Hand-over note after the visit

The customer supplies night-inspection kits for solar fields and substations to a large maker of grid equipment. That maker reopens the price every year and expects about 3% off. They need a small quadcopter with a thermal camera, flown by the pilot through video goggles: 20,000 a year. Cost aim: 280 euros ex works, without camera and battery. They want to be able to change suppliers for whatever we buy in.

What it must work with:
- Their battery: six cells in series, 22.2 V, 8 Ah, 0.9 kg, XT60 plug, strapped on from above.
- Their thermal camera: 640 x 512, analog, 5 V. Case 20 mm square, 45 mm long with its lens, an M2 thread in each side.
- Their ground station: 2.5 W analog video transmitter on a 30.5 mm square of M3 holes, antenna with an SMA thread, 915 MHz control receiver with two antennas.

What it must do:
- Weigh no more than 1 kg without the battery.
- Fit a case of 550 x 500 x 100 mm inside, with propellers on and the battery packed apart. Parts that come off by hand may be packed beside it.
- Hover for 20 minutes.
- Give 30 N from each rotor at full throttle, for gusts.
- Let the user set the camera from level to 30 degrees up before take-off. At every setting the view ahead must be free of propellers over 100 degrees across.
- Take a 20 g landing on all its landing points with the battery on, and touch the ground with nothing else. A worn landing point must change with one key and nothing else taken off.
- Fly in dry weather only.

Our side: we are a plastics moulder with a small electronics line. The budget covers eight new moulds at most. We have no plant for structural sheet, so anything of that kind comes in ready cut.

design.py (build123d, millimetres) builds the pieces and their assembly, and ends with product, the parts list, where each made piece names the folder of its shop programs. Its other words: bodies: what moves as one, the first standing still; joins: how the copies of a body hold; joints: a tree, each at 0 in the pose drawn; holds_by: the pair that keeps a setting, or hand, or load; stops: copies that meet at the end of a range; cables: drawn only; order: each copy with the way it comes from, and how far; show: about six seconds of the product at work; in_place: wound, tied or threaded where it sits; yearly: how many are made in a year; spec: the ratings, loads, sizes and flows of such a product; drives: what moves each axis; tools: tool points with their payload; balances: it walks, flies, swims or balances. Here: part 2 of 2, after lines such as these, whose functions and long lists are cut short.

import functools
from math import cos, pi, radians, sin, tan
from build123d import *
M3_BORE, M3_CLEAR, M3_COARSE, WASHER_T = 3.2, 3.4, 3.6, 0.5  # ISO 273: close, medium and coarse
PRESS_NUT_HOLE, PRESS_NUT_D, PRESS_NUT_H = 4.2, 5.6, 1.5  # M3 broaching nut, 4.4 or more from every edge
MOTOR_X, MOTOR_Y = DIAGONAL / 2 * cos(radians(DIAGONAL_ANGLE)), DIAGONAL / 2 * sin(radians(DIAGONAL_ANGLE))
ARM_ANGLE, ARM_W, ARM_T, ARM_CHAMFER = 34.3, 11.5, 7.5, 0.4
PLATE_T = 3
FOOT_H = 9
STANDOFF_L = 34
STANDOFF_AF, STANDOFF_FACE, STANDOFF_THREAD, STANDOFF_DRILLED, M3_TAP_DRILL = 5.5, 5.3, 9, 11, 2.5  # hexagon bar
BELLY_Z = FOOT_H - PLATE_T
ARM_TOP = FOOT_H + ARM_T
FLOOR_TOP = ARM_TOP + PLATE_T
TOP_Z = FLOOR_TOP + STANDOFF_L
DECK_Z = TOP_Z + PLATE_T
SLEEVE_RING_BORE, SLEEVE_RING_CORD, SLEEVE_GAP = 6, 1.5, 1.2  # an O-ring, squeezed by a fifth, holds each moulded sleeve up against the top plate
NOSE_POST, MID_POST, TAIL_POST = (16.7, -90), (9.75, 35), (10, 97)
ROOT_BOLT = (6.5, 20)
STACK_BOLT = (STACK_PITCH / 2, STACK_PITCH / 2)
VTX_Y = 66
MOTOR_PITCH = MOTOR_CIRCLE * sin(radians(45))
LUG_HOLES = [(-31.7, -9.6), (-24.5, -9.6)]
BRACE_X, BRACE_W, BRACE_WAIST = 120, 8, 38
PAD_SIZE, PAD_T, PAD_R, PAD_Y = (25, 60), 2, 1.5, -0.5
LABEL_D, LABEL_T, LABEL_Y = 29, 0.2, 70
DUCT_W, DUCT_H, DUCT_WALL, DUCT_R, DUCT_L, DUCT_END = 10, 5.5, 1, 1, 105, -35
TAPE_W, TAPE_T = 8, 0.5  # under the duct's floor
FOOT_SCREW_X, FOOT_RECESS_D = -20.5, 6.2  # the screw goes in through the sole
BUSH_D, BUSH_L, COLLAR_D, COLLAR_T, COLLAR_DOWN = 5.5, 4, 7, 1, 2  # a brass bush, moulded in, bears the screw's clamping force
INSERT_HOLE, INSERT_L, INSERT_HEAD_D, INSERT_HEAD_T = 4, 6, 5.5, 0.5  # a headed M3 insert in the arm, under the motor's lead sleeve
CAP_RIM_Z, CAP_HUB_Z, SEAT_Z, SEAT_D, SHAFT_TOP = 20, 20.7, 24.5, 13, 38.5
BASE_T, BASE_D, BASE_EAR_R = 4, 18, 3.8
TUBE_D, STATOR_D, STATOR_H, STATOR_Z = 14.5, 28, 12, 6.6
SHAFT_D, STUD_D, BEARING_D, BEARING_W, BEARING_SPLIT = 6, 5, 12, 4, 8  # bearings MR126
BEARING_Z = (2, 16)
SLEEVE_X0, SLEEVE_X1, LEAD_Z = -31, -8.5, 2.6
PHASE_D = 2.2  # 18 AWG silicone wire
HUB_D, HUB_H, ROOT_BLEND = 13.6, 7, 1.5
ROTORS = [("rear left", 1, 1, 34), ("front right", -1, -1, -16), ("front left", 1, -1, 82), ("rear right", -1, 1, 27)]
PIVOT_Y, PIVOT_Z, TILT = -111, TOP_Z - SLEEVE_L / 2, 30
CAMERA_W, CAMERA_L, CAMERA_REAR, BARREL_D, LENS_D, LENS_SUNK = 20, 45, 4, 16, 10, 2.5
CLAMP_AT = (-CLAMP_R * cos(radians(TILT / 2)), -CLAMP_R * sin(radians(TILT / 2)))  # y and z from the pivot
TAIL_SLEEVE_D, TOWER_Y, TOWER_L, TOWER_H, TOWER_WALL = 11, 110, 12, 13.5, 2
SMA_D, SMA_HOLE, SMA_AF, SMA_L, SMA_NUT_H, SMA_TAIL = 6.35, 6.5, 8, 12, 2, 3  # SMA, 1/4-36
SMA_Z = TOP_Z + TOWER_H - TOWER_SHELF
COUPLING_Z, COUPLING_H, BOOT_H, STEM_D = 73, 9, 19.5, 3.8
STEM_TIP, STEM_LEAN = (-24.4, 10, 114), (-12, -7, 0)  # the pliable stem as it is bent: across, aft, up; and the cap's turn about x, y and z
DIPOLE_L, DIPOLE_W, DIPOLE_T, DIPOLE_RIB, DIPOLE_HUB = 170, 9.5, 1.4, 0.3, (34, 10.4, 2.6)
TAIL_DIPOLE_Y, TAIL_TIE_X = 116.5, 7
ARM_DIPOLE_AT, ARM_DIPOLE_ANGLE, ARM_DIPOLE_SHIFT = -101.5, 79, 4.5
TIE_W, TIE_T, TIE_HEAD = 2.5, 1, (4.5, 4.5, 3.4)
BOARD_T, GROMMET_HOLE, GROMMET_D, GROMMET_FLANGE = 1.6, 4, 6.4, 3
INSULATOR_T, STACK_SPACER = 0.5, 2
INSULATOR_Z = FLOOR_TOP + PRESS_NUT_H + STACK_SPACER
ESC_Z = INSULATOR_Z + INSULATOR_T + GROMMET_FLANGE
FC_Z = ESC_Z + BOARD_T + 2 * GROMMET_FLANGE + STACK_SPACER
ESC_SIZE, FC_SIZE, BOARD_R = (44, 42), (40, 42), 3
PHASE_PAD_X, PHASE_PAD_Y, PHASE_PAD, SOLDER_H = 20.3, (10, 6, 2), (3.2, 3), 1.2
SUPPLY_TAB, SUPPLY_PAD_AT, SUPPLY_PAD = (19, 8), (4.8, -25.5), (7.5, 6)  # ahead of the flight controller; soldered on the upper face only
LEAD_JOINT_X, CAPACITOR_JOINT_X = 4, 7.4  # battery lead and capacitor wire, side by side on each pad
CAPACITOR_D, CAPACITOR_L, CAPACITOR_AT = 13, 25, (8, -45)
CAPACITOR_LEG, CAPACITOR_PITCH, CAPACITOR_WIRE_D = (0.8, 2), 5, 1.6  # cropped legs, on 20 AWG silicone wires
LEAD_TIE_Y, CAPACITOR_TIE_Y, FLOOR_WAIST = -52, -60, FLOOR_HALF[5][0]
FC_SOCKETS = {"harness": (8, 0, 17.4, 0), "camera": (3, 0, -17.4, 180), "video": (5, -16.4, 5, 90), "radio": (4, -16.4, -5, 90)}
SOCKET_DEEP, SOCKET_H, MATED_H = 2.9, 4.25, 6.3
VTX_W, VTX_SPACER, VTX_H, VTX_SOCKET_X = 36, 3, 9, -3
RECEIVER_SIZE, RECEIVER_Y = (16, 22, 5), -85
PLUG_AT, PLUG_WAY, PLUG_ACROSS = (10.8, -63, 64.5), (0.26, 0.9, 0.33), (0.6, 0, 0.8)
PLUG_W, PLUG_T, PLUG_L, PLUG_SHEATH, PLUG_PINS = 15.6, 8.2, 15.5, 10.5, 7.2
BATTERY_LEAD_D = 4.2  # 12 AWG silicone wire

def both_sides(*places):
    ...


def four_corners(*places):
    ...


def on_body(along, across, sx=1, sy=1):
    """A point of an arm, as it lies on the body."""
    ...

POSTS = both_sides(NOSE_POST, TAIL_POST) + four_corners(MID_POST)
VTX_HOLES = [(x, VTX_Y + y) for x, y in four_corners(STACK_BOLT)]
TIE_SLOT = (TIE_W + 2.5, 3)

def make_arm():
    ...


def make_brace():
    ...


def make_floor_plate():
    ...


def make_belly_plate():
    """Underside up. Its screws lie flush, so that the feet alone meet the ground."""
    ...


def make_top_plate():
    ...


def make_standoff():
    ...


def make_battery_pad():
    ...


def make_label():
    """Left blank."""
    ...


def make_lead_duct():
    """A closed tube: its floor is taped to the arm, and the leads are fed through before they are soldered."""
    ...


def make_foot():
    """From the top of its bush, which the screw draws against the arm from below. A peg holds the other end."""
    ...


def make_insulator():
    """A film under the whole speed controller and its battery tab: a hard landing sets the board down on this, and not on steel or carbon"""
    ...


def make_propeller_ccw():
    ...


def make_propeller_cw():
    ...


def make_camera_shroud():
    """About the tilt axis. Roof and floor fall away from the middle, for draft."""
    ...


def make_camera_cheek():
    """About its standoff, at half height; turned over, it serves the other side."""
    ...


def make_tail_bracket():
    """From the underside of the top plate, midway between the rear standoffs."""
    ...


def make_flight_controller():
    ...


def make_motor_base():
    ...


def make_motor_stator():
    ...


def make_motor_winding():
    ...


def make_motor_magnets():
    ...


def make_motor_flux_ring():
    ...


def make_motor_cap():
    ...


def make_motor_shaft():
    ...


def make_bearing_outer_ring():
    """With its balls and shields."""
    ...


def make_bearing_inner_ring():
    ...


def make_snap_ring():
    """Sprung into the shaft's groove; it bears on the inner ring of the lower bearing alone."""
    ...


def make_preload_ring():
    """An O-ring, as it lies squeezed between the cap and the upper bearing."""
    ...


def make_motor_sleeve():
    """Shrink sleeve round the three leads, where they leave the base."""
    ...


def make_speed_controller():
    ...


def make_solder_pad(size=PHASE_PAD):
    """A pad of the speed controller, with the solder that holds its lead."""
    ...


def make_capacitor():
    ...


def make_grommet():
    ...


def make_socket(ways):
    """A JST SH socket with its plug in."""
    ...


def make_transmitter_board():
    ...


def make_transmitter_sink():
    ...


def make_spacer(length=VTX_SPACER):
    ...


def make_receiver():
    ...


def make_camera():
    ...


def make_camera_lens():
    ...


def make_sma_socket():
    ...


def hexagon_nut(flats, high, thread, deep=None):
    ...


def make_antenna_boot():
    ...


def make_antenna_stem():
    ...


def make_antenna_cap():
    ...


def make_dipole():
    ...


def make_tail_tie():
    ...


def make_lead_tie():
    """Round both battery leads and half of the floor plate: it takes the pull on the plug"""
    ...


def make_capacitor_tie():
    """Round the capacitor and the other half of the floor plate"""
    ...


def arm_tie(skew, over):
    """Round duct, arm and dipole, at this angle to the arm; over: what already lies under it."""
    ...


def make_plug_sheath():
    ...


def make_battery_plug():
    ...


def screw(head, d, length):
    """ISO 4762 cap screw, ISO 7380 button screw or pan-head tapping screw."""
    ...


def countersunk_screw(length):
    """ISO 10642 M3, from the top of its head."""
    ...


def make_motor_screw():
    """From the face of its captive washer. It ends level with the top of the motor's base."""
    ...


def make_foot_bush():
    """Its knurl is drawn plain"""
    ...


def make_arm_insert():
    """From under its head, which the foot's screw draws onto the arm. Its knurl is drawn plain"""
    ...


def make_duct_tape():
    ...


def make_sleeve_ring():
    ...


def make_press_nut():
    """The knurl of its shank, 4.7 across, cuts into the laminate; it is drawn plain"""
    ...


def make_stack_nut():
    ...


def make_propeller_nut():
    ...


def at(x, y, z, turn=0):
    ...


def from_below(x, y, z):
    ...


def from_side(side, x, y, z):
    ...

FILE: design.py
def at_motors(z):
    """On each rotor axis, x pointing out along the arm."""
    return [at(sx * MOTOR_X, sy * MOTOR_Y, z, 90 - sx * (90 - ARM_ANGLE) if sy > 0 else sx * (90 - ARM_ANGLE) - 90) for _, sx, sy, _ in ROTORS]


MOTORS = at_motors(ARM_TOP)
FEET = [place * Pos(FOOT_SCREW_X, 0, 0) for place in at_motors(FOOT_H)]
ARMS = [place * Rot(0 if sx == sy else 180, 0, 0) for place, (_, sx, sy, _) in zip(at_motors(FOOT_H + ARM_T / 2), ROTORS)]
PROPS = [at(sx * MOTOR_X, sy * MOTOR_Y, ARM_TOP + SEAT_Z, turn) for _, sx, sy, turn in ROTORS]
LUG_PLACES = [on_body(*hole, sx, sy) for _, sx, sy, _ in ROTORS for hole in LUG_HOLES]
MOTOR_SCREWS = [on_body(x, y, sx, sy) for _, sx, sy, _ in ROTORS for x, y in four_corners((MOTOR_PITCH / 2, MOTOR_PITCH / 2))]
CAMERA = at(0, PIVOT_Y, PIVOT_Z)
PLUG = Plane(PLUG_AT, x_dir=Vector(PLUG_WAY).cross(Vector(PLUG_ACROSS)).cross(Vector(PLUG_WAY)), z_dir=PLUG_WAY).location
BOOT_Z = COUPLING_Z + COUPLING_H
ARM_CROSSING = at(*on_body(ARM_DIPOLE_AT, 0, 1, -1), FOOT_H)
ARM_DIPOLE = ARM_CROSSING * Rot(0, 0, ARM_DIPOLE_ANGLE) * from_below(ARM_DIPOLE_SHIFT, 0, 0)
TIE_SKEW = (ARM_DIPOLE_ANGLE + ARM_ANGLE) / 2
VTX_Z = FLOOR_TOP + VTX_SPACER
STACK_TOP = FC_Z + BOARD_T + GROMMET_FLANGE

if __name__ == "__main__":
    arm, brace, standoff, duct, foot, cheek = make_arm(), make_brace(), make_standoff(), make_lead_duct(), make_foot(), make_camera_cheek()
    propeller_cw, propeller_ccw, propeller_nut = make_propeller_cw(), make_propeller_ccw(), make_propeller_nut()
    base, stator, winding, sleeve = make_motor_base(), make_motor_stator(), make_motor_winding(), make_motor_sleeve()
    cap, flux_ring, magnets, shaft = make_motor_cap(), make_motor_flux_ring(), make_motor_magnets(), make_motor_shaft()
    outer_ring, inner_ring, snap_ring, o_ring = make_bearing_outer_ring(), make_bearing_inner_ring(), make_snap_ring(), make_preload_ring()
    press_nut, stack_nut, grommet, solder_pad, dipole = make_press_nut(), make_stack_nut(), make_grommet(), make_solder_pad(), make_dipole()
    spacer, stack_spacer, tape, tail_tie, supply_pad = make_spacer(), make_spacer(STACK_SPACER), make_duct_tape(), make_tail_tie(), make_solder_pad(SUPPLY_PAD)
    motor_screw, foot_bush, arm_insert, sleeve_ring = make_motor_screw(), make_foot_bush(), make_arm_insert(), make_sleeve_ring()
    sockets = {name: at(x, y, FC_Z + BOARD_T, turn) * make_socket(ways) for name, (ways, x, y, turn) in FC_SOCKETS.items()}
    assembly = Compound(children=[
        at(0, 0, ARM_TOP) * make_floor_plate(),  # Floor plate-1
        from_below(0, 0, FOOT_H) * make_belly_plate(),  # Belly plate-1
        at(0, 0, TOP_Z) * make_top_plate(),  # Top plate-1
        *[place * arm for place in ARMS],  # Arm
        *[at(side * BRACE_X, 0, BELLY_Z, 90 - side * 90) * brace for side in (1, -1)],  # Brace
        *[at(x, y, FLOOR_TOP) * standoff for x, y in POSTS],  # Standoff
        *[at(x, y, FLOOR_TOP) * press_nut for x, y in four_corners(ROOT_BOLT, STACK_BOLT)],  # Press nut
        *[from_below(x, y, BELLY_Z) * press_nut for x, y in LUG_PLACES],  # Press nut
        *[from_below(x, y, BELLY_Z) * countersunk_screw(16) for x, y in four_corners(ROOT_BOLT)],  # Root screw
        *[from_below(x, y, BELLY_Z) * countersunk_screw(40) for x, y in four_corners(STACK_BOLT)],  # Stack screw
        *[from_below(x, y, BELLY_Z) * countersunk_screw(20) for x, y in POSTS[4:]],  # Arm screw
        *[from_below(x, y, ARM_TOP) * screw("button", 3, 8) for x, y in POSTS[:4]],  # Plate screw
        *[at(x, y, DECK_Z) * screw("button", 3, 8) for x, y in POSTS],  # Plate screw
        *[at(x, y, ARM_TOP) * screw("button", 3, 12) for x, y in LUG_PLACES],  # Brace screw
        at(0, PAD_Y, DECK_Z) * make_battery_pad(),  # Battery pad-1
        at(0, LABEL_Y, DECK_Z) * make_label(),  # Label-1
        *[place * Pos(DUCT_END, 0, 0) * tape for place in MOTORS],  # Duct tape
        *[place * Pos(DUCT_END, 0, TAPE_T) * duct for place in MOTORS],  # Lead duct
        *[place * foot for place in FEET],  # Foot
        *[place * foot_bush for place in FEET],  # Foot bush
        *[place * Pos(0, 0, ARM_T) * arm_insert for place in FEET],  # Arm insert
        *[place * from_below(0, 0, -BUSH_L) * screw("button", 3, 10) for place in FEET],  # Foot screw
        *[from_below(x, y, FOOT_H) * motor_screw for x, y in MOTOR_SCREWS],  # Motor screw
        *[place * base for place in MOTORS],  # Motor base
        *[place * stator for place in MOTORS],  # Motor stator
        *[place * winding for place in MOTORS],  # Motor winding
        *[place * sleeve for place in MOTORS],  # Motor lead sleeve
        *[place * Pos(0, 0, z) * outer_ring for z in BEARING_Z for place in MOTORS],  # Motor bearing outer ring
        *[place * Pos(0, 0, z) * inner_ring for z in BEARING_Z for place in MOTORS],  # Motor bearing inner ring
        *[place * shaft for place in MOTORS],  # Motor shaft
        *[place * cap for place in MOTORS],  # Motor cap
        *[place * flux_ring for place in MOTORS],  # Motor flux ring
        *[place * magnets for place in MOTORS],  # Motor magnets
        *[place * o_ring for place in MOTORS],  # Motor preload ring
        *[place * snap_ring for place in MOTORS],  # Motor snap ring
        *[place * propeller_cw for place in PROPS[:2]],  # Propeller CW
        *[place * propeller_ccw for place in PROPS[2:]],  # Propeller CCW
        *[place * Pos(0, 0, HUB_H) * propeller_nut for place in PROPS],  # Propeller nut
        at(0, 0, INSULATOR_Z) * make_insulator(),  # Insulator-1
        at(0, 0, ESC_Z) * make_speed_controller(),  # Speed controller-1
        *[at(x, y, ESC_Z + BOARD_T) * solder_pad for x, y in four_corners(*[(PHASE_PAD_X, y) for y in PHASE_PAD_Y])],  # Solder pad
        *[at(x, y, ESC_Z + BOARD_T) * supply_pad for x, y in both_sides(SUPPLY_PAD_AT)],  # Supply pad
        at(*CAPACITOR_AT, FLOOR_TOP + CAPACITOR_D / 2) * make_capacitor(),  # Capacitor-1
        at(0, CAPACITOR_TIE_Y, FLOOR_TOP) * make_capacitor_tie(),  # Capacitor tie-1
        at(0, LEAD_TIE_Y, FLOOR_TOP) * make_lead_tie(),  # Lead tie-1
        at(0, 0, FC_Z) * make_flight_controller(),  # Flight controller-1
        sockets["harness"],  # Harness socket-1
        sockets["camera"],  # Camera socket-1
        sockets["video"],  # Video socket-1
        sockets["radio"],  # Radio socket-1
        *[at(x, y, z) * grommet for z in (ESC_Z, FC_Z) for x, y in four_corners(STACK_BOLT)],  # Grommet
        *[at(x, y, z - STACK_SPACER) * stack_spacer for z in (INSULATOR_Z, FC_Z - GROMMET_FLANGE) for x, y in four_corners(STACK_BOLT)],  # Stack spacer
        *[at(x, y, STACK_TOP) * stack_nut for x, y in four_corners(STACK_BOLT)],  # Stack nut
        *[at(x, y, FLOOR_TOP) * spacer for x, y in VTX_HOLES],  # Spacer
        at(0, VTX_Y, VTX_Z) * make_transmitter_board(),  # Transmitter board-1
        at(0, VTX_Y, VTX_Z + BOARD_T) * make_transmitter_sink(),  # Transmitter heat sink-1
        *[from_below(x, y, ARM_TOP) * screw("button", 3, 12) for x, y in VTX_HOLES],  # Transmitter screw
        at(0, RECEIVER_Y, FLOOR_TOP) * make_receiver(),  # Receiver-1
        *[at(x, y, FLOOR_TOP + SLEEVE_GAP / 2) * sleeve_ring for x, y in POSTS[:4]],  # Sleeve ring
        *[Location((side * NOSE_POST[0], NOSE_POST[1], PIVOT_Z), (0, 90 - side * 90, 0)) * cheek for side in (1, -1)],  # Camera cheek
        CAMERA * make_camera_shroud(),  # Camera shroud-1
        CAMERA * make_camera(),  # Thermal camera-1
        CAMERA * make_camera_lens(),  # Camera lens-1
        *[from_side(side, NOSE_POST[0], PIVOT_Y, PIVOT_Z) * screw("cap", 2, 10) for side in (1, -1)],  # Pivot screw
        *[from_side(side, NOSE_POST[0], PIVOT_Y + CLAMP_AT[0], PIVOT_Z + CLAMP_AT[1]) * screw("pan", 2.2, 9.5) for side in (1, -1)],  # Clamp screw
        at(0, TAIL_POST[1], TOP_Z) * make_tail_bracket(),  # Tail bracket-1
        at(0, TOWER_Y, SMA_Z) * make_sma_socket(),  # Antenna socket-1
        at(0, TOWER_Y, TOP_Z + TOWER_H) * hexagon_nut(SMA_AF, SMA_NUT_H, SMA_D),  # Antenna socket nut-1
        at(0, TOWER_Y, COUPLING_Z, 30) * hexagon_nut(SMA_AF, COUPLING_H, SMA_D, SMA_Z + SMA_L - COUPLING_Z),  # Antenna coupling-1
        at(0, TOWER_Y, BOOT_Z) * make_antenna_boot(),  # Antenna boot-1
        at(0, TOWER_Y, BOOT_Z + BOOT_H) * make_antenna_stem(),  # Antenna stem-1
        at(0, TOWER_Y, BOOT_Z + BOOT_H) * Location(STEM_TIP, STEM_LEAN) * make_antenna_cap(),  # Antenna cap-1
        at(0, TAIL_DIPOLE_Y, FLOOR_TOP) * dipole,  # Dipole-1
        ARM_DIPOLE * dipole,  # Dipole-2
        *[at(side * TAIL_TIE_X, TAIL_DIPOLE_Y, FLOOR_TOP, 90) * tail_tie for side in (1, -1)],  # Tail tie
        ARM_CROSSING * Rot(0, 0, TIE_SKEW - ARM_ANGLE) * arm_tie(TIE_SKEW, 0),  # Inner arm tie-1
        ARM_CROSSING * Rot(0, 0, TIE_SKEW - ARM_ANGLE + 90) * arm_tie(90 - TIE_SKEW, TIE_T),  # Outer arm tie-1
        PLUG * make_plug_sheath(),  # Plug sheath-1
        PLUG * Pos(0, 0, PLUG_SHEATH) * make_battery_plug(),  # Battery plug-1
    ])


# ---------------------------------------------------------------- product

def copies(name, first, last=None):
    return [f"{name}-{n}" for n in (range(first, last + 1) if last else range(1, first + 1))]


def cable(d, finish, *points, last_on="frame"):
    """A cable through points, each heading from the one before to the next."""
    points = [Vector(p) for p in points]
    legs = [(b - a).normalized() for a, b in zip(points, points[1:])]
    ways = [before + after for before, after in zip(legs[:1] + legs, legs + legs[-1:])]
    bodies = ["frame"] * (len(points) - 1) + [last_on]
    return {"d": d, "finish": finish, "through": [[body, list(p), list(way.normalized())] for body, p, way in zip(bodies, points, ways)]}


def phase_lead(sx, sy, n):
    across, pad_z = (1 - n) * (PHASE_D + 0.05), ESC_Z + BOARD_T + SOLDER_H
    in_duct = TAPE_T + DUCT_WALL + PHASE_D / 2 + 0.3
    along = lambda x, z: (*on_body(x, across, sx, sy), ARM_TOP + z)
    inside = [[(18.1, 34.3, 23), (19.5, 24, 29.3), (19.9, 16, 30.4)],
              [(20.3, 33.1, 23.2), (22.6, 23.1, 29.8), (23.8, 12.8, 31)],
              [(22.9, 33.1, 23.7), (22.6, 24.6, 31.8), (21.7, 8.6, 32.9)]][n]
    return cable(PHASE_D, "black rubber", along(-BASE_D / 2 - 1, LEAD_Z), along(-20, LEAD_Z), along(SLEEVE_X0, LEAD_Z), along(DUCT_END, in_duct),
                 along(DUCT_END - 15, in_duct), along(DUCT_END - DUCT_L + 10, in_duct), along(DUCT_END - DUCT_L, in_duct + 0.5),
                 *[(sx * x, sy * y, z) for x, y, z in inside], (sx * PHASE_PAD_X, sy * PHASE_PAD_Y[n], pad_z))


def in_plug(side, z):
    return tuple((PLUG * Pos(side * PLUG_PINS / 2, 0, z)).position)


def to_tie(side):
    """A battery lead from its pad, between the standoffs, to the tie."""
    r, pad_x, pad_y = BATTERY_LEAD_D / 2, LEAD_JOINT_X, SUPPLY_PAD_AT[1]
    x, pad_z = -TIE_SLOT[1] / 2 - (2 - side) * r, ESC_Z + BOARD_T + SOLDER_H + r
    between = [(2.6, -33, 30), (-2.2, -44, 23)] if side > 0 else [(-4, -33, 29.6), (-7, -44, 23)]
    return (side * pad_x, pad_y + 1, pad_z), (side * pad_x, pad_y - 2, pad_z), *between, (x, LEAD_TIE_Y + TIE_W, FLOOR_TOP + r), (x, LEAD_TIE_Y - TIE_W, FLOOR_TOP + r)


def capacitor_wire(side, finish, *between):
    """From the top of a supply pad to a leg. It gives as the board moves on its grommets."""
    x, y, z = side * CAPACITOR_JOINT_X, SUPPLY_PAD_AT[1] + 1, ESC_Z + BOARD_T + SOLDER_H + CAPACITOR_WIRE_D / 2
    leg = (CAPACITOR_AT[0] + side * CAPACITOR_PITCH / 2, CAPACITOR_AT[1] + CAPACITOR_LEG[1], FLOOR_TOP + CAPACITOR_D / 2)
    return cable(CAPACITOR_WIRE_D, finish, (x, y, z), *between, leg)


def loom(socket, colours, *route, last_on="frame"):
    """Thin wires side by side, from a socket of the flight controller."""
    _, x, y, turn = FC_SOCKETS[socket]
    top, wires = FC_Z + BOARD_T + MATED_H, []
    for n, colour in enumerate(colours):
        off = n - (len(colours) - 1) / 2
        dx, dy = off * cos(radians(turn)), off * sin(radians(turn))
        wires.append(cable(0.9, f"{colour} plastic", (x + dx, y + dy, top), (x + dx, y + dy, top + 3),
                           *[(px + off * wx, py + off * wy, pz + off * wz) for (px, py, pz), (wx, wy, wz) in route], last_on=last_on))
    return wires


NYLON = {"material": "PA6-GF30"}
MOTOR = "brushless outrunner motor 2812, 1100 KV, shaft 5, held by a snap ring in a groove, 25.2 V 50 A, four M3 on a 19 mm circle"
ESC = "four-channel brushless speed controller 55 A, 25.2 V, with current sensor, 30.5 mm mount"
VTX = "analog video transmitter 2.5 W, 12 V 0.75 A, 30.5 mm mount"
THERMAL = "thermal camera 640 x 512, analog, 5 V 1 W"
ANTENNA = "video antenna with SMA plug, 160 mm"
XT60 = "XT60 battery plug with sheath, 60 A"
TIE = {"bought": "cable tie 2.5 x 160, nylon, 80 N", "material": "pa66", "finish": "black plastic", "grams": 0.3, "flexible": True}
PROPELLERS = copies("Propeller CW", 2) + copies("Propeller CCW", 2)
SOCKETS = [f"{name.capitalize()} socket-1" for name in FC_SOCKETS]
ABOVE, BELOW = [0, 0, 1], [0, 0, -1]
LOCKED = [  # the screws that take thread locker, and what they go into. A standoff is locked at its lower end only, so that the top plate comes off
    *[(f"Motor screw-{n}", f"Motor base-{(n + 3) // 4}") for n in range(1, 17)], *zip(copies("Foot screw", 4), copies("Arm insert", 4)),
    *zip(copies("Root screw", 4) + copies("Stack screw", 4) + copies("Brace screw", 8), copies("Press nut", 16)),
    *zip(copies("Plate screw", 4) + copies("Arm screw", 4), copies("Standoff", 8)),
    *[(bolt, "Transmitter heat sink-1") for bolt in copies("Transmitter screw", 4)],
    ("Antenna socket-1", "Antenna socket nut-1")]


def stator_parts(n):
    return [f"Motor {part}-{n}" for part in ("base", "stator", "winding", "lead sleeve")] + [f"Motor bearing outer ring-{k}" for k in (n, n + 4)]


def bell_parts(n):
    parts = ("cap", "shaft", "flux ring", "magnets", "preload ring", "snap ring")
    return [f"Motor {part}-{n}" for part in parts] + [f"Motor bearing inner ring-{k}" for k in (n, n + 4)]


def thread(male, d, pitch, start, end):
    return {"male": male, "d": d, "pitch": pitch, "from": list(start), "to": list(end)}


def carbon(part, thick, grams):
    return {"bought": f"carbon-epoxy {part} {thick} mm, 8-inch Mark4 V2 pattern, ready cut by a frame maker", "material": "carbon-epoxy laminate", "finish": "#1d1d1f plastic", "grams": grams}


def put(names, way, travel):
    return {"put": names, "from": way, "travel": travel}


def spin(turns):
    return {f"{name} rotor": -sx * sy * 360 * turns for name, sx, sy, _ in ROTORS}


product = {
    "name": "Eight-inch FPV quadcopter with thermal camera",
    "yearly": 20000,
    "pieces": {
        "Floor plate": carbon("floor plate", PLATE_T, 33.7),
        "Belly plate": carbon("belly plate", PLATE_T, 13.9),
        "Top plate": carbon("top plate", PLATE_T, 24.6),
        "Arm": carbon("arm", ARM_T, 36.7),
        "Brace": carbon("side brace", PLATE_T, 9),
        "Standoff": {"folder": "standoff", "material": "aluminium 6061-T6", "finish": "black anodised",
                     "threads": [thread(False, 3, 0.5, (0, 0, 0), (0, 0, STANDOFF_THREAD)), thread(False, 3, 0.5, (0, 0, STANDOFF_L), (0, 0, STANDOFF_L - STANDOFF_THREAD))]},
        "Battery pad": {"folder": "battery_pad", "material": "rubber EPDM", "finish": "#2f2f2f rubber"},
        "Label": {"folder": "label", "material": "PET", "finish": "#262628 plastic"},
        "Insulator": {"folder": "insulator", "material": "PC V0", "finish": "#161616 plastic"},
        "Lead duct": {"folder": "lead_duct", "material": "PVC", "finish": "#161616 plastic"},
        "Foot": {"folder": "foot", "material": "TPU", "finish": "#161616 plastic"},
        "Propeller CW": {"folder": "propeller_cw", **NYLON, "finish": "#303032 plastic"},
        "Propeller CCW": {"folder": "propeller_ccw", **NYLON, "finish": "#303032 plastic"},
        "Camera cheek": {"folder": "camera_cheek", **NYLON, "finish": "#161616 plastic"},
        "Camera shroud": {"folder": "camera_shroud", **NYLON, "finish": "#2e2c2d plastic"},
        "Tail bracket": {"folder": "tail_bracket", **NYLON, "finish": "#1b1b1b plastic"},
        "Flight controller": {"folder": "flight_controller", "material": "FR4", "finish": "black plastic"},
        "Motor base": {"bought": MOTOR, "material": "aluminium 7075", "finish": "black anodised", "grams": 6.5,
                       "threads": [thread(False, 3, 0.5, (x, y, 0), (x, y, BASE_T)) for x, y in four_corners((MOTOR_PITCH / 2, MOTOR_PITCH / 2))]},
        "Motor stator": {"bought": MOTOR, "material": "silicon steel", "finish": "#2f4a35 paint", "grams": 21},
        "Motor winding": {"bought": MOTOR, "material": "copper", "finish": "copper", "grams": 15},
        "Motor lead sleeve": {"bought": MOTOR, "material": "polyolefin", "finish": "black rubber", "grams": 0.3},
        "Motor bearing outer ring": {"bought": MOTOR, "material": "bearing steel", "finish": "steel", "grams": 1.2},
        "Motor bearing inner ring": {"bought": MOTOR, "material": "bearing steel", "finish": "steel", "grams": 0.6},
        "Motor shaft": {"bought": MOTOR, "material": "stainless steel 420", "finish": "stainless steel", "grams": 7.2,
                        "threads": [thread(True, STUD_D, 0.8, (0, 0, SEAT_Z), (0, 0, SHAFT_TOP))]},
        "Motor cap": {"bought": MOTOR, "material": "aluminium 7075", "finish": "black anodised", "grams": 2.7},
        "Motor flux ring": {"bought": MOTOR, "material": "steel", "finish": "#242424 paint", "grams": 10},
        "Motor magnets": {"bought": MOTOR, "material": "neodymium", "finish": "nickel", "grams": 11},
        "Motor preload ring": {"bought": MOTOR, "material": "rubber NBR", "finish": "black rubber", "grams": 0.02},
        "Motor snap ring": {"bought": MOTOR, "material": "spring steel", "finish": "blackened steel", "grams": 0.1},
        "Propeller nut": {"bought": "flanged nylon-insert lock nut M5", "material": "steel", "finish": "zinc steel", "grams": 1.5,
                          "threads": [thread(False, STUD_D, 0.8, (0, 0, 0), (0, 0, 5.8))]},
        "Speed controller": {"bought": ESC, "material": "FR4", "finish": "#15181a plastic", "grams": 16},
        "Solder pad": {"bought": ESC, "material": "solder", "finish": "tin", "grams": 0.07},  # the solder is added in assembly
        "Supply pad": {"bought": ESC, "material": "solder", "finish": "tin", "grams": 0.3},
        "Capacitor": {"bought": "electrolytic capacitor 1000 uF 50 V, 13 x 25", "material": "aluminium", "finish": "black plastic", "grams": 5},
        **{f"{name.capitalize()} socket": {"bought": f"JST SH socket with plug, {ways} ways", "material": "pa66", "finish": "white plastic", "grams": 0.2}
           for name, (ways, *_) in FC_SOCKETS.items()},
        "Grommet": {"bought": "silicone stack grommet M3, for a 4 mm hole", "material": "silicone", "finish": "yellow rubber", "grams": 0.2},
        "Spacer": {"bought": "aluminium round spacer M3 x 3, plain, outside 6", "material": "aluminium", "finish": "aluminium", "grams": 0.16},
        "Stack spacer": {"bought": "round spacer M3 x 2, bore 3.2, outside 6, nylon", "material": "pa6", "finish": "black plastic", "grams": 0.046},
        "Foot bush": {"bought": "knurled brass compression limiter M3 x 4 for moulding in, with collar", "material": "brass", "finish": "brass", "grams": 0.65},
        "Arm insert": {"bought": "headed knurled press-in insert M3 x 6, hole 4", "material": "stainless steel 303", "finish": "stainless steel", "grams": 0.33,
                       "threads": [thread(False, 3, 0.5, (0, 0, INSERT_HEAD_T), (0, 0, -INSERT_L))]},
        "Duct tape": {"bought": "double-sided acrylic foam tape 8 x 0.5, cut to 105", "material": "acrylic foam", "finish": "black rubber", "grams": 0.3},
        "Sleeve ring": {"bought": "ORING 6x1.5"},
        "Transmitter board": {"bought": VTX, "material": "FR4", "finish": "#15181a plastic", "grams": 7},
        "Transmitter heat sink": {"bought": VTX, "material": "aluminium 6063", "finish": "#4a4a4c paint", "grams": 20,
                                  "threads": [thread(False, 3, 0.5, (x, y, 0), (x, y, VTX_H)) for x, y in four_corners(STACK_BOLT)]},
        "Receiver": {"bought": "radio control receiver 915 MHz, two antenna sockets, 5 V, sleeved", "material": "FR4", "finish": "black plastic", "grams": 3},
        "Thermal camera": {"bought": THERMAL, "material": "aluminium", "finish": "#48444a paint", "grams": 27,
                           "threads": [thread(False, 2, 0.4, (side * CAMERA_W / 2, 0, 0), (side * (CAMERA_W / 2 - 4.5), 0, 0)) for side in (1, -1)]},
        "Camera lens": {"bought": THERMAL, "material": "germanium", "finish": "#cfd2a8 paint", "grams": 1},
        "Antenna socket": {"bought": "SMA bulkhead socket on a coaxial lead", "material": "brass", "finish": "gold", "grams": 3,
                           "threads": [thread(True, SMA_D, 0.706, (0, 0, 0), (0, 0, SMA_L))]},
        "Antenna socket nut": {"bought": "SMA panel nut 1/4-36", "material": "brass", "finish": "gold", "grams": 0.4,
                               "threads": [thread(False, SMA_D, 0.706, (0, 0, 0), (0, 0, SMA_NUT_H))]},
        "Antenna coupling": {"bought": ANTENNA, "material": "brass", "finish": "brass", "grams": 2.5,
                             "threads": [thread(False, SMA_D, 0.706, (0, 0, 0), (0, 0, SMA_Z + SMA_L - COUPLING_Z))]},
        "Antenna boot": {"bought": ANTENNA, "material": "polyolefin", "finish": "white plastic", "grams": 1.5},
        "Antenna stem": {"bought": ANTENNA, "material": "coaxial cable", "finish": "#2c443e plastic", "grams": 6},
        "Antenna cap": {"bought": ANTENNA, "material": "PC", "finish": "white plastic", "grams": 2.5},
        "Dipole": {"bought": "flat dipole antenna 915 MHz, sleeved, on a coaxial lead", "material": "FR4", "finish": "#222222 plastic", "grams": 4.5},
        "Tail tie": TIE, "Lead tie": TIE, "Capacitor tie": TIE, "Inner arm tie": TIE, "Outer arm tie": TIE,
        "Plug sheath": {"bought": XT60, "material": "pa66", "finish": "#f6bf55 plastic", "grams": 1},
        "Battery plug": {"bought": XT60, "material": "pa66 and brass", "finish": "#f4b318 plastic", "grams": 3.5},
        "Press nut": {"bought": "knurled broaching nut M3, for laminate, hole 4.2", "material": "steel", "finish": "tin", "grams": 0.3,
                      "threads": [thread(False, 3, 0.5, (0, 0, PRESS_NUT_H), (0, 0, -PRESS_NUT_H))]},
        "Stack nut": {"bought": "ISO10511 M3"},
        "Root screw": {"bought": "ISO10642 M3x16", "finish": "blackened steel"},
        "Stack screw": {"bought": "countersunk socket screw M3 x 40, threaded to the head", "material": "steel", "finish": "blackened steel", "grams": 1.9,
                        "threads": [thread(True, 3, 0.5, (0, 0, -2), (0, 0, -40))]},
        "Arm screw": {"bought": "ISO10642 M3x20", "finish": "blackened steel"},
        "Plate screw": {"bought": "ISO7380 M3x8", "finish": "stainless steel"},
        "Brace screw": {"bought": "ISO7380 M3x12", "finish": "stainless steel"},
        "Transmitter screw": {"bought": "ISO7380 M3x12"},
        "Motor screw": {"bought": "button head socket screw M3 x 12 with captive washer", "material": "steel", "finish": "blackened steel", "grams": 0.9,
                        "threads": [thread(True, 3, 0.5, (0, 0, 0), (0, 0, WASHER_T - 12))]},
        "Foot screw": {"bought": "ISO7380 M3x10", "finish": "blackened steel"},
        "Pivot screw": {"bought": "ISO4762 M2x10 with nylon thread lock patch", "finish": "blackened steel"},  # eased to set the tilt, and still locks

        "Clamp screw": {"bought": "TAPPING 2.2x9.5", "finish": "blackened steel"},
    },
    "bodies": {
        "frame": ["Floor plate-1"],
        **{f"{name} rotor": bell_parts(n) + [PROPELLERS[n - 1], f"Propeller nut-{n}"] for n, (name, *_) in enumerate(ROTORS, 1)},
        "camera": ["Camera shroud-1", "Thermal camera-1", "Camera lens-1", *copies("Pivot screw", 2), *copies("Clamp screw", 2)],
    },
    "joins": [
        *[[nut, "Floor plate-1", "press"] for nut in copies("Press nut", 8)],
        *[[nut, "Brace-1" if x > 0 else "Brace-2", "press"] for nut, (x, _) in zip(copies("Press nut", 9, 16), LUG_PLACES)],
        *[[f"Arm insert-{n}", f"Arm-{n}", "press"] for n in (1, 2, 3, 4)],
        *[[f"Foot-{n}", f"Foot bush-{n}", "overmould"] for n in (1, 2, 3, 4)], ["Thermal camera-1", "Camera shroud-1", "press"],
        *[[f"Duct tape-{n}", f"{held}-{n}", "glue"] for n in (1, 2, 3, 4) for held in ("Lead duct", "Arm")],  # 840 mm2 on each face
        ["Receiver-1", "Floor plate-1", "glue"],  # double-sided tape
        ["Battery pad-1", "Top plate-1", "glue"], ["Label-1", "Top plate-1", "glue"],  # self-adhesive backs
        *[[*pair, "glue"] for pair in LOCKED],  # medium thread locker, which a key undoes
        *[[socket, "Flight controller-1", "solder"] for socket in SOCKETS],  # reflowed with the board's other parts; their plugs pull out
        ["Lead tie-1", "Floor plate-1", "tie"],  # it also holds the battery leads down
        *[["Capacitor tie-1", held, "tie"] for held in ("Capacitor-1", "Floor plate-1")],
        *[[tie, held, "tie"] for tie in copies("Tail tie", 2) for held in ("Dipole-1", "Floor plate-1")],
        *[[tie, held, "tie"] for tie in ("Inner arm tie-1", "Outer arm tie-1") for held in ("Dipole-2", "Arm-3")],
    ],
    "joints": [
        *[{"name": f"{name} rotor", "type": "hinge", "on": "frame", "moves": f"{name} rotor", "at": [sx * MOTOR_X, sy * MOTOR_Y, ARM_TOP + STATOR_Z], "axis": [0, 0, 1]}
          for name, sx, sy, _ in ROTORS],
        {"name": "camera tilt", "type": "hinge", "on": "frame", "moves": "camera", "at": [0, PIVOT_Y, PIVOT_Z], "axis": [-1, 0, 0], "range": [0, TILT],
         "holds_by": ["Clamp screw-1", "Camera cheek-1"]},
    ],
    "stops": [{"joint": "camera tilt", "at": angle, "between": ["Clamp screw-1", "Camera cheek-1"]} for angle in (0, TILT)],
    # 0.0087 N m an ampere, at 25 A and 50 A; 24,400 rpm unloaded at 22.2 V. A propeller asks 0.06 N m in the hover, 0.39 at full throttle
    "drives": [{"joint": f"{name} rotor", "by": [f"Motor stator-{n}", f"Motor magnets-{n}"], "rated": 0.22, "peak": 0.43, "speed": 146400}
               for n, (name, *_) in enumerate(ROTORS, 1)],
    "tools": [{"on": "Battery pad-1", "at": [0, PAD_Y, DECK_Z + PAD_T], "payload_kg": 0.9}],
    "balances": True,
    # Battery rail: six cells, 22.2 V (25.2 V full); XT60 plug and 12 AWG leads to the speed controller's supply pads, and two wires from there to the capacitor.
    #   11 A in the hover. One motor may take 46 A in a manoeuvre, but plug and leads bear 60 A in all, and 120 A for 10 s: the firmware is set to hold
    #   the speed controller's current reading to these. Such aircraft have no fuse and no main switch.
    #   Each motor: one 55 A channel of the speed controller, three 18 AWG leads through the duct on its arm. No brakes, encoders or fans.
    #   Flight controller: battery rail, four motor commands, current reading and telemetry by the eight-wire harness; a suppressor diode and 65 V converters.
    # 12 V, 1 A, from the flight controller: video transmitter (0.75 A), by the video socket; coaxial lead to the antenna socket.
    # 5 V, 0.8 A, from the flight controller: thermal camera (0.2 A), by the camera socket; receiver (0.1 A), by the radio socket; a coaxial lead to each dipole.
    # 3.3 V, 0.2 A, on the flight controller: processor, gyro and text overlay.
    # Stop: pulling the battery plug cuts all. The stop by radio and on a lost link is the firmware's, which is loaded by the USB socket
    #   and tried before the propellers go on. It is no part of this design, and the aircraft doesn't fly without it.
    #   If the firmware hangs, the processor's watchdog restarts it with the motors stopped.
    "cables": [
        *[phase_lead(sx, sy, n) for _, sx, sy, _ in ROTORS for n in range(3)],
        cable(BATTERY_LEAD_D, "#d8303a plastic", *to_tie(-1), (-9, -58.5, 22.6), (-12.5, -63, 27), (-17.5, -64.5, 36.5), (-20.5, -62.5, 48), (-17.5, -66.5, 58.2),
              (-6, -76, 59.2), (4, -77, 59.6), in_plug(-1, -3), in_plug(-1, 4), in_plug(-1, PLUG_SHEATH)),
        cable(BATTERY_LEAD_D, "black rubber", *to_tie(1), (-4.2, -59, 22.2), (-6.5, -65.5, 25.4), (-14, -72, 35), (-20.5, -74, 48), (-18, -81, 60.4),
              (-6, -86, 64), (6.5, -81, 65), in_plug(1, -4), in_plug(1, 4), in_plug(1, PLUG_SHEATH)),
        capacitor_wire(-1, "#d8303a plastic", (-7.5, -28, 31.8), (-5, -32.8, 34), (1, -36.5, 33.2), (4.4, -39.6, 28.6)),
        capacitor_wire(1, "black rubber", (9.8, -28.1, 30.6), (13.9, -33.3, 29.6), (13.9, -38.3, 27.8)),
        *loom("harness", ["red", "black", "white", "white", "white", "white", "yellow", "green"], ((0, 20.5, 50.5), (1, 0, 0)), ((0, 25.5, 49), (1, 0, 0)), ((0, 28.5, 40), (1, 0, 0)),
              ((0, 26.5, 31.5), (1, 0, 0)), ((0, ESC_SIZE[1] / 2, ESC_Z + BOARD_T + SOCKET_DEEP / 2), (1, 0, 0))),
        *loom("video", ["blue", "white", "yellow", "red", "black"], ((-17, 10, 50.8), (0.7, 0.5, -0.5)), ((-16, 20, 49), (1, 0, 0)), ((-11, 27, 41), (0.9, 0.5, 0)), ((-5, 32, 32), (1, 0.3, 0)),
              ((VTX_SOCKET_X, 39, 23), (1, 0, 0)), ((VTX_SOCKET_X, 45, VTX_Z - 1.3), (1, 0, 0)), ((VTX_SOCKET_X, VTX_Y - VTX_W / 2, VTX_Z - 1.3), (1, 0, 0))),
        *loom("radio", ["black", "red", "white", "yellow"], ((-14.5, -9, 50.8), (0.6, 0.5, 0.6)), ((-4, -27, 49), (1, 0, 0)), ((-2, -52, 43), (1, 0, 0)),
              ((-2, -66, 35), (1, 0, 0)), ((-2, -69.5, 25.5), (1, 0, 0)), ((-2, RECEIVER_Y + RECEIVER_SIZE[1] / 2, FLOOR_TOP + 3), (1, 0, 0))),
        *loom("camera", ["black", "red", "yellow"], ((1, -21, 50.3), (-1, 0, 0)), ((2.5, -38, 50.5), (-1, 0, 0)), ((7, -70, 50), (-1, 0, 0)), ((8, -90, 47), (-1, 0, 0)),
              ((2, -97, 39), (-1, 0, 0)), ((0, PIVOT_Y + CAMERA_REAR + 2, PIVOT_Z), (-1, 0, 0)), last_on="camera"),
        cable(2.5, "black rubber", (0, VTX_Y + VTX_W / 2 + 2, VTX_Z), (0, 96, 24.5), (0, 108, 38), (0, TOWER_Y, SMA_Z - 15), (0, TOWER_Y, SMA_Z - SMA_TAIL)),
        cable(1.2, "black rubber", (RECEIVER_SIZE[0] / 2, RECEIVER_Y + 9, FLOOR_TOP + 3), (14, -74.5, 26), (17.5, -62, 35), (18.5, -38, 42), (19, -20, 46.5), (19, 20, 47), (18.5, 50, 40),
              (23, 72, 38), (12, 85, 36), (2.5, 93, 30), (1.5, 104, 22), (0, TAIL_DIPOLE_Y - DIPOLE_HUB[1] / 2, FLOOR_TOP + 1.3)),
        cable(1.2, "black rubber", (RECEIVER_SIZE[0] / 2, RECEIVER_Y + 5, FLOOR_TOP + 3), (16, -77, 22), (19.5, -68, 19), (20, -55, 13), (22, -46, 8.4), (30, -43, 8.2), (42, -50.5, 8.2),
              tuple((ARM_DIPOLE * Pos(2 - ARM_DIPOLE_SHIFT, -DIPOLE_HUB[1] / 2, 1)).position)),
    ],
    "order": [
        {"put": ["Floor plate-1"]},
        put(copies("Press nut", 8), ABOVE, 10),
        *[{"group": f"arm {n}", "steps": [{"put": [f"Arm-{n}"]}, put([f"Arm insert-{n}"], ABOVE, 10), put([f"Duct tape-{n}"], ABOVE, 10), put([f"Lead duct-{n}"], ABOVE, 10)]}
          for n in (1, 2, 3, 4)],
        *[put([f"@arm {n}"], BELOW, 25) for n in (1, 2, 3, 4)],
        put(["Belly plate-1"], BELOW, 20),
        put(copies("Root screw", 4), BELOW, 25),  # run in, and drawn tight only when the braces are on
        {"group": "left brace", "steps": [{"put": ["Brace-1"]}, put([f"Press nut-{n}" for n, (x, _) in enumerate(LUG_PLACES, 9) if x > 0], BELOW, 10)]},
        {"group": "right brace", "steps": [{"put": ["Brace-2"]}, put([f"Press nut-{n}" for n, (x, _) in enumerate(LUG_PLACES, 9) if x < 0], BELOW, 10)]},
        put(["@left brace"], BELOW, 20), put(["@right brace"], BELOW, 20),
        put(copies("Brace screw", 8), ABOVE, 20),
        put(copies("Stack screw", 4), BELOW, 45),
        put(copies("Standoff", 8), ABOVE, 30),
        put(copies("Arm screw", 4) + copies("Plate screw", 4), BELOW, 30),
        *[{"group": f"foot {n}", "steps": [{"put": [f"Foot bush-{n}"]}, put([f"Foot-{n}"], BELOW, 10)]} for n in (1, 2, 3, 4)],  # in the mould
        *[put([f"@foot {n}"], BELOW, 20) for n in (1, 2, 3, 4)],
        put(copies("Foot screw", 4), BELOW, 20),
        *[put(stator_parts(n) + bell_parts(n), ABOVE, 30) for n in (1, 2, 3, 4)],  # each with its leads fed through the duct first
        put(copies("Motor screw", 16), BELOW, 25),
        put(copies("Stack spacer", 4), ABOVE, 45),
        put(["Insulator-1"], ABOVE, 45),
        {"group": "speed controller", "steps": [{"put": ["Speed controller-1", *copies("Solder pad", 12), *copies("Supply pad", 2)]}, put(copies("Grommet", 4), ABOVE, 12)]},
        put(["@speed controller"], ABOVE, 45),
        put(["Capacitor-1"], ABOVE, 40),
        {"group": "flight controller", "steps": [{"put": ["Flight controller-1"]}, put(SOCKETS, ABOVE, 10), put(copies("Grommet", 5, 8), ABOVE, 12)]},
        put(copies("Stack spacer", 5, 8), ABOVE, 35),
        put(["@flight controller"], ABOVE, 35),
        put(copies("Stack nut", 4), ABOVE, 25),  # one turn past touching the grommets; their nylon inserts keep them there
        {"put": ["Lead tie-1", "Capacitor tie-1"], "in_place": "tied"},
        put(copies("Spacer", 4), ABOVE, 40),
        put(["Transmitter board-1", "Transmitter heat sink-1"], ABOVE, 40),
        put(copies("Transmitter screw", 4), BELOW, 20),
        put(["Receiver-1"], ABOVE, 40),
        put(["Dipole-1"], ABOVE, 40), put(["Dipole-2"], BELOW, 20),
        {"put": copies("Tail tie", 2), "in_place": "tied"}, {"put": ["Inner arm tie-1"], "in_place": "tied"}, {"put": ["Outer arm tie-1"], "in_place": "tied"},
        put(copies("Sleeve ring", 4), ABOVE, 40),
        put(copies("Camera cheek", 2), ABOVE, 45),  # each alone on its standoff, free to swing
        {"group": "nose", "steps": [{"put": ["Camera shroud-1"]}, put(["Thermal camera-1", "Camera lens-1"], [0, 1, 0], 55)]},
        put(["@nose"], [0, -1, 0], 50),
        *[put([f"Pivot screw-{n}", f"Clamp screw-{n}"], [side, 0, 0], 15) for n, side in ((1, 1), (2, -1))],
        {"group": "tail", "steps": [{"put": ["Tail bracket-1"]}, put(["Antenna socket-1"], BELOW, 60), put(["Antenna socket nut-1"], ABOVE, 15)]},
        put(["@tail"], ABOVE, 45),
        put(["Top plate-1"], ABOVE, 30),
        put(copies("Plate screw", 5, 12), ABOVE, 20),
        put(["Battery pad-1", "Label-1"], ABOVE, 20),
        put(["Plug sheath-1", "Battery plug-1"], ABOVE, 30),
        put(["Antenna coupling-1", "Antenna boot-1", "Antenna stem-1", "Antenna cap-1"], ABOVE, 20),
        put(PROPELLERS, ABOVE, 25),
        put(copies("Propeller nut", 4), ABOVE, 15),
    ],
    "show": [
        {"move": {"camera tilt": 25}, "seconds": 1},
        {"move": spin(1), "seconds": 1.2},
        {"move": spin(9), "seconds": 3, "steady": True},
        {"move": {**spin(10), "camera tilt": 0}, "seconds": 1.2},
    ],
    "spec": {
        "grams": 800,
        "volts": 22.2,
        "loads": [{"on": f"Motor base-{n}", "newtons": 30, "way": ABOVE} for n in (1, 2, 3, 4)],  # full thrust
    },
}
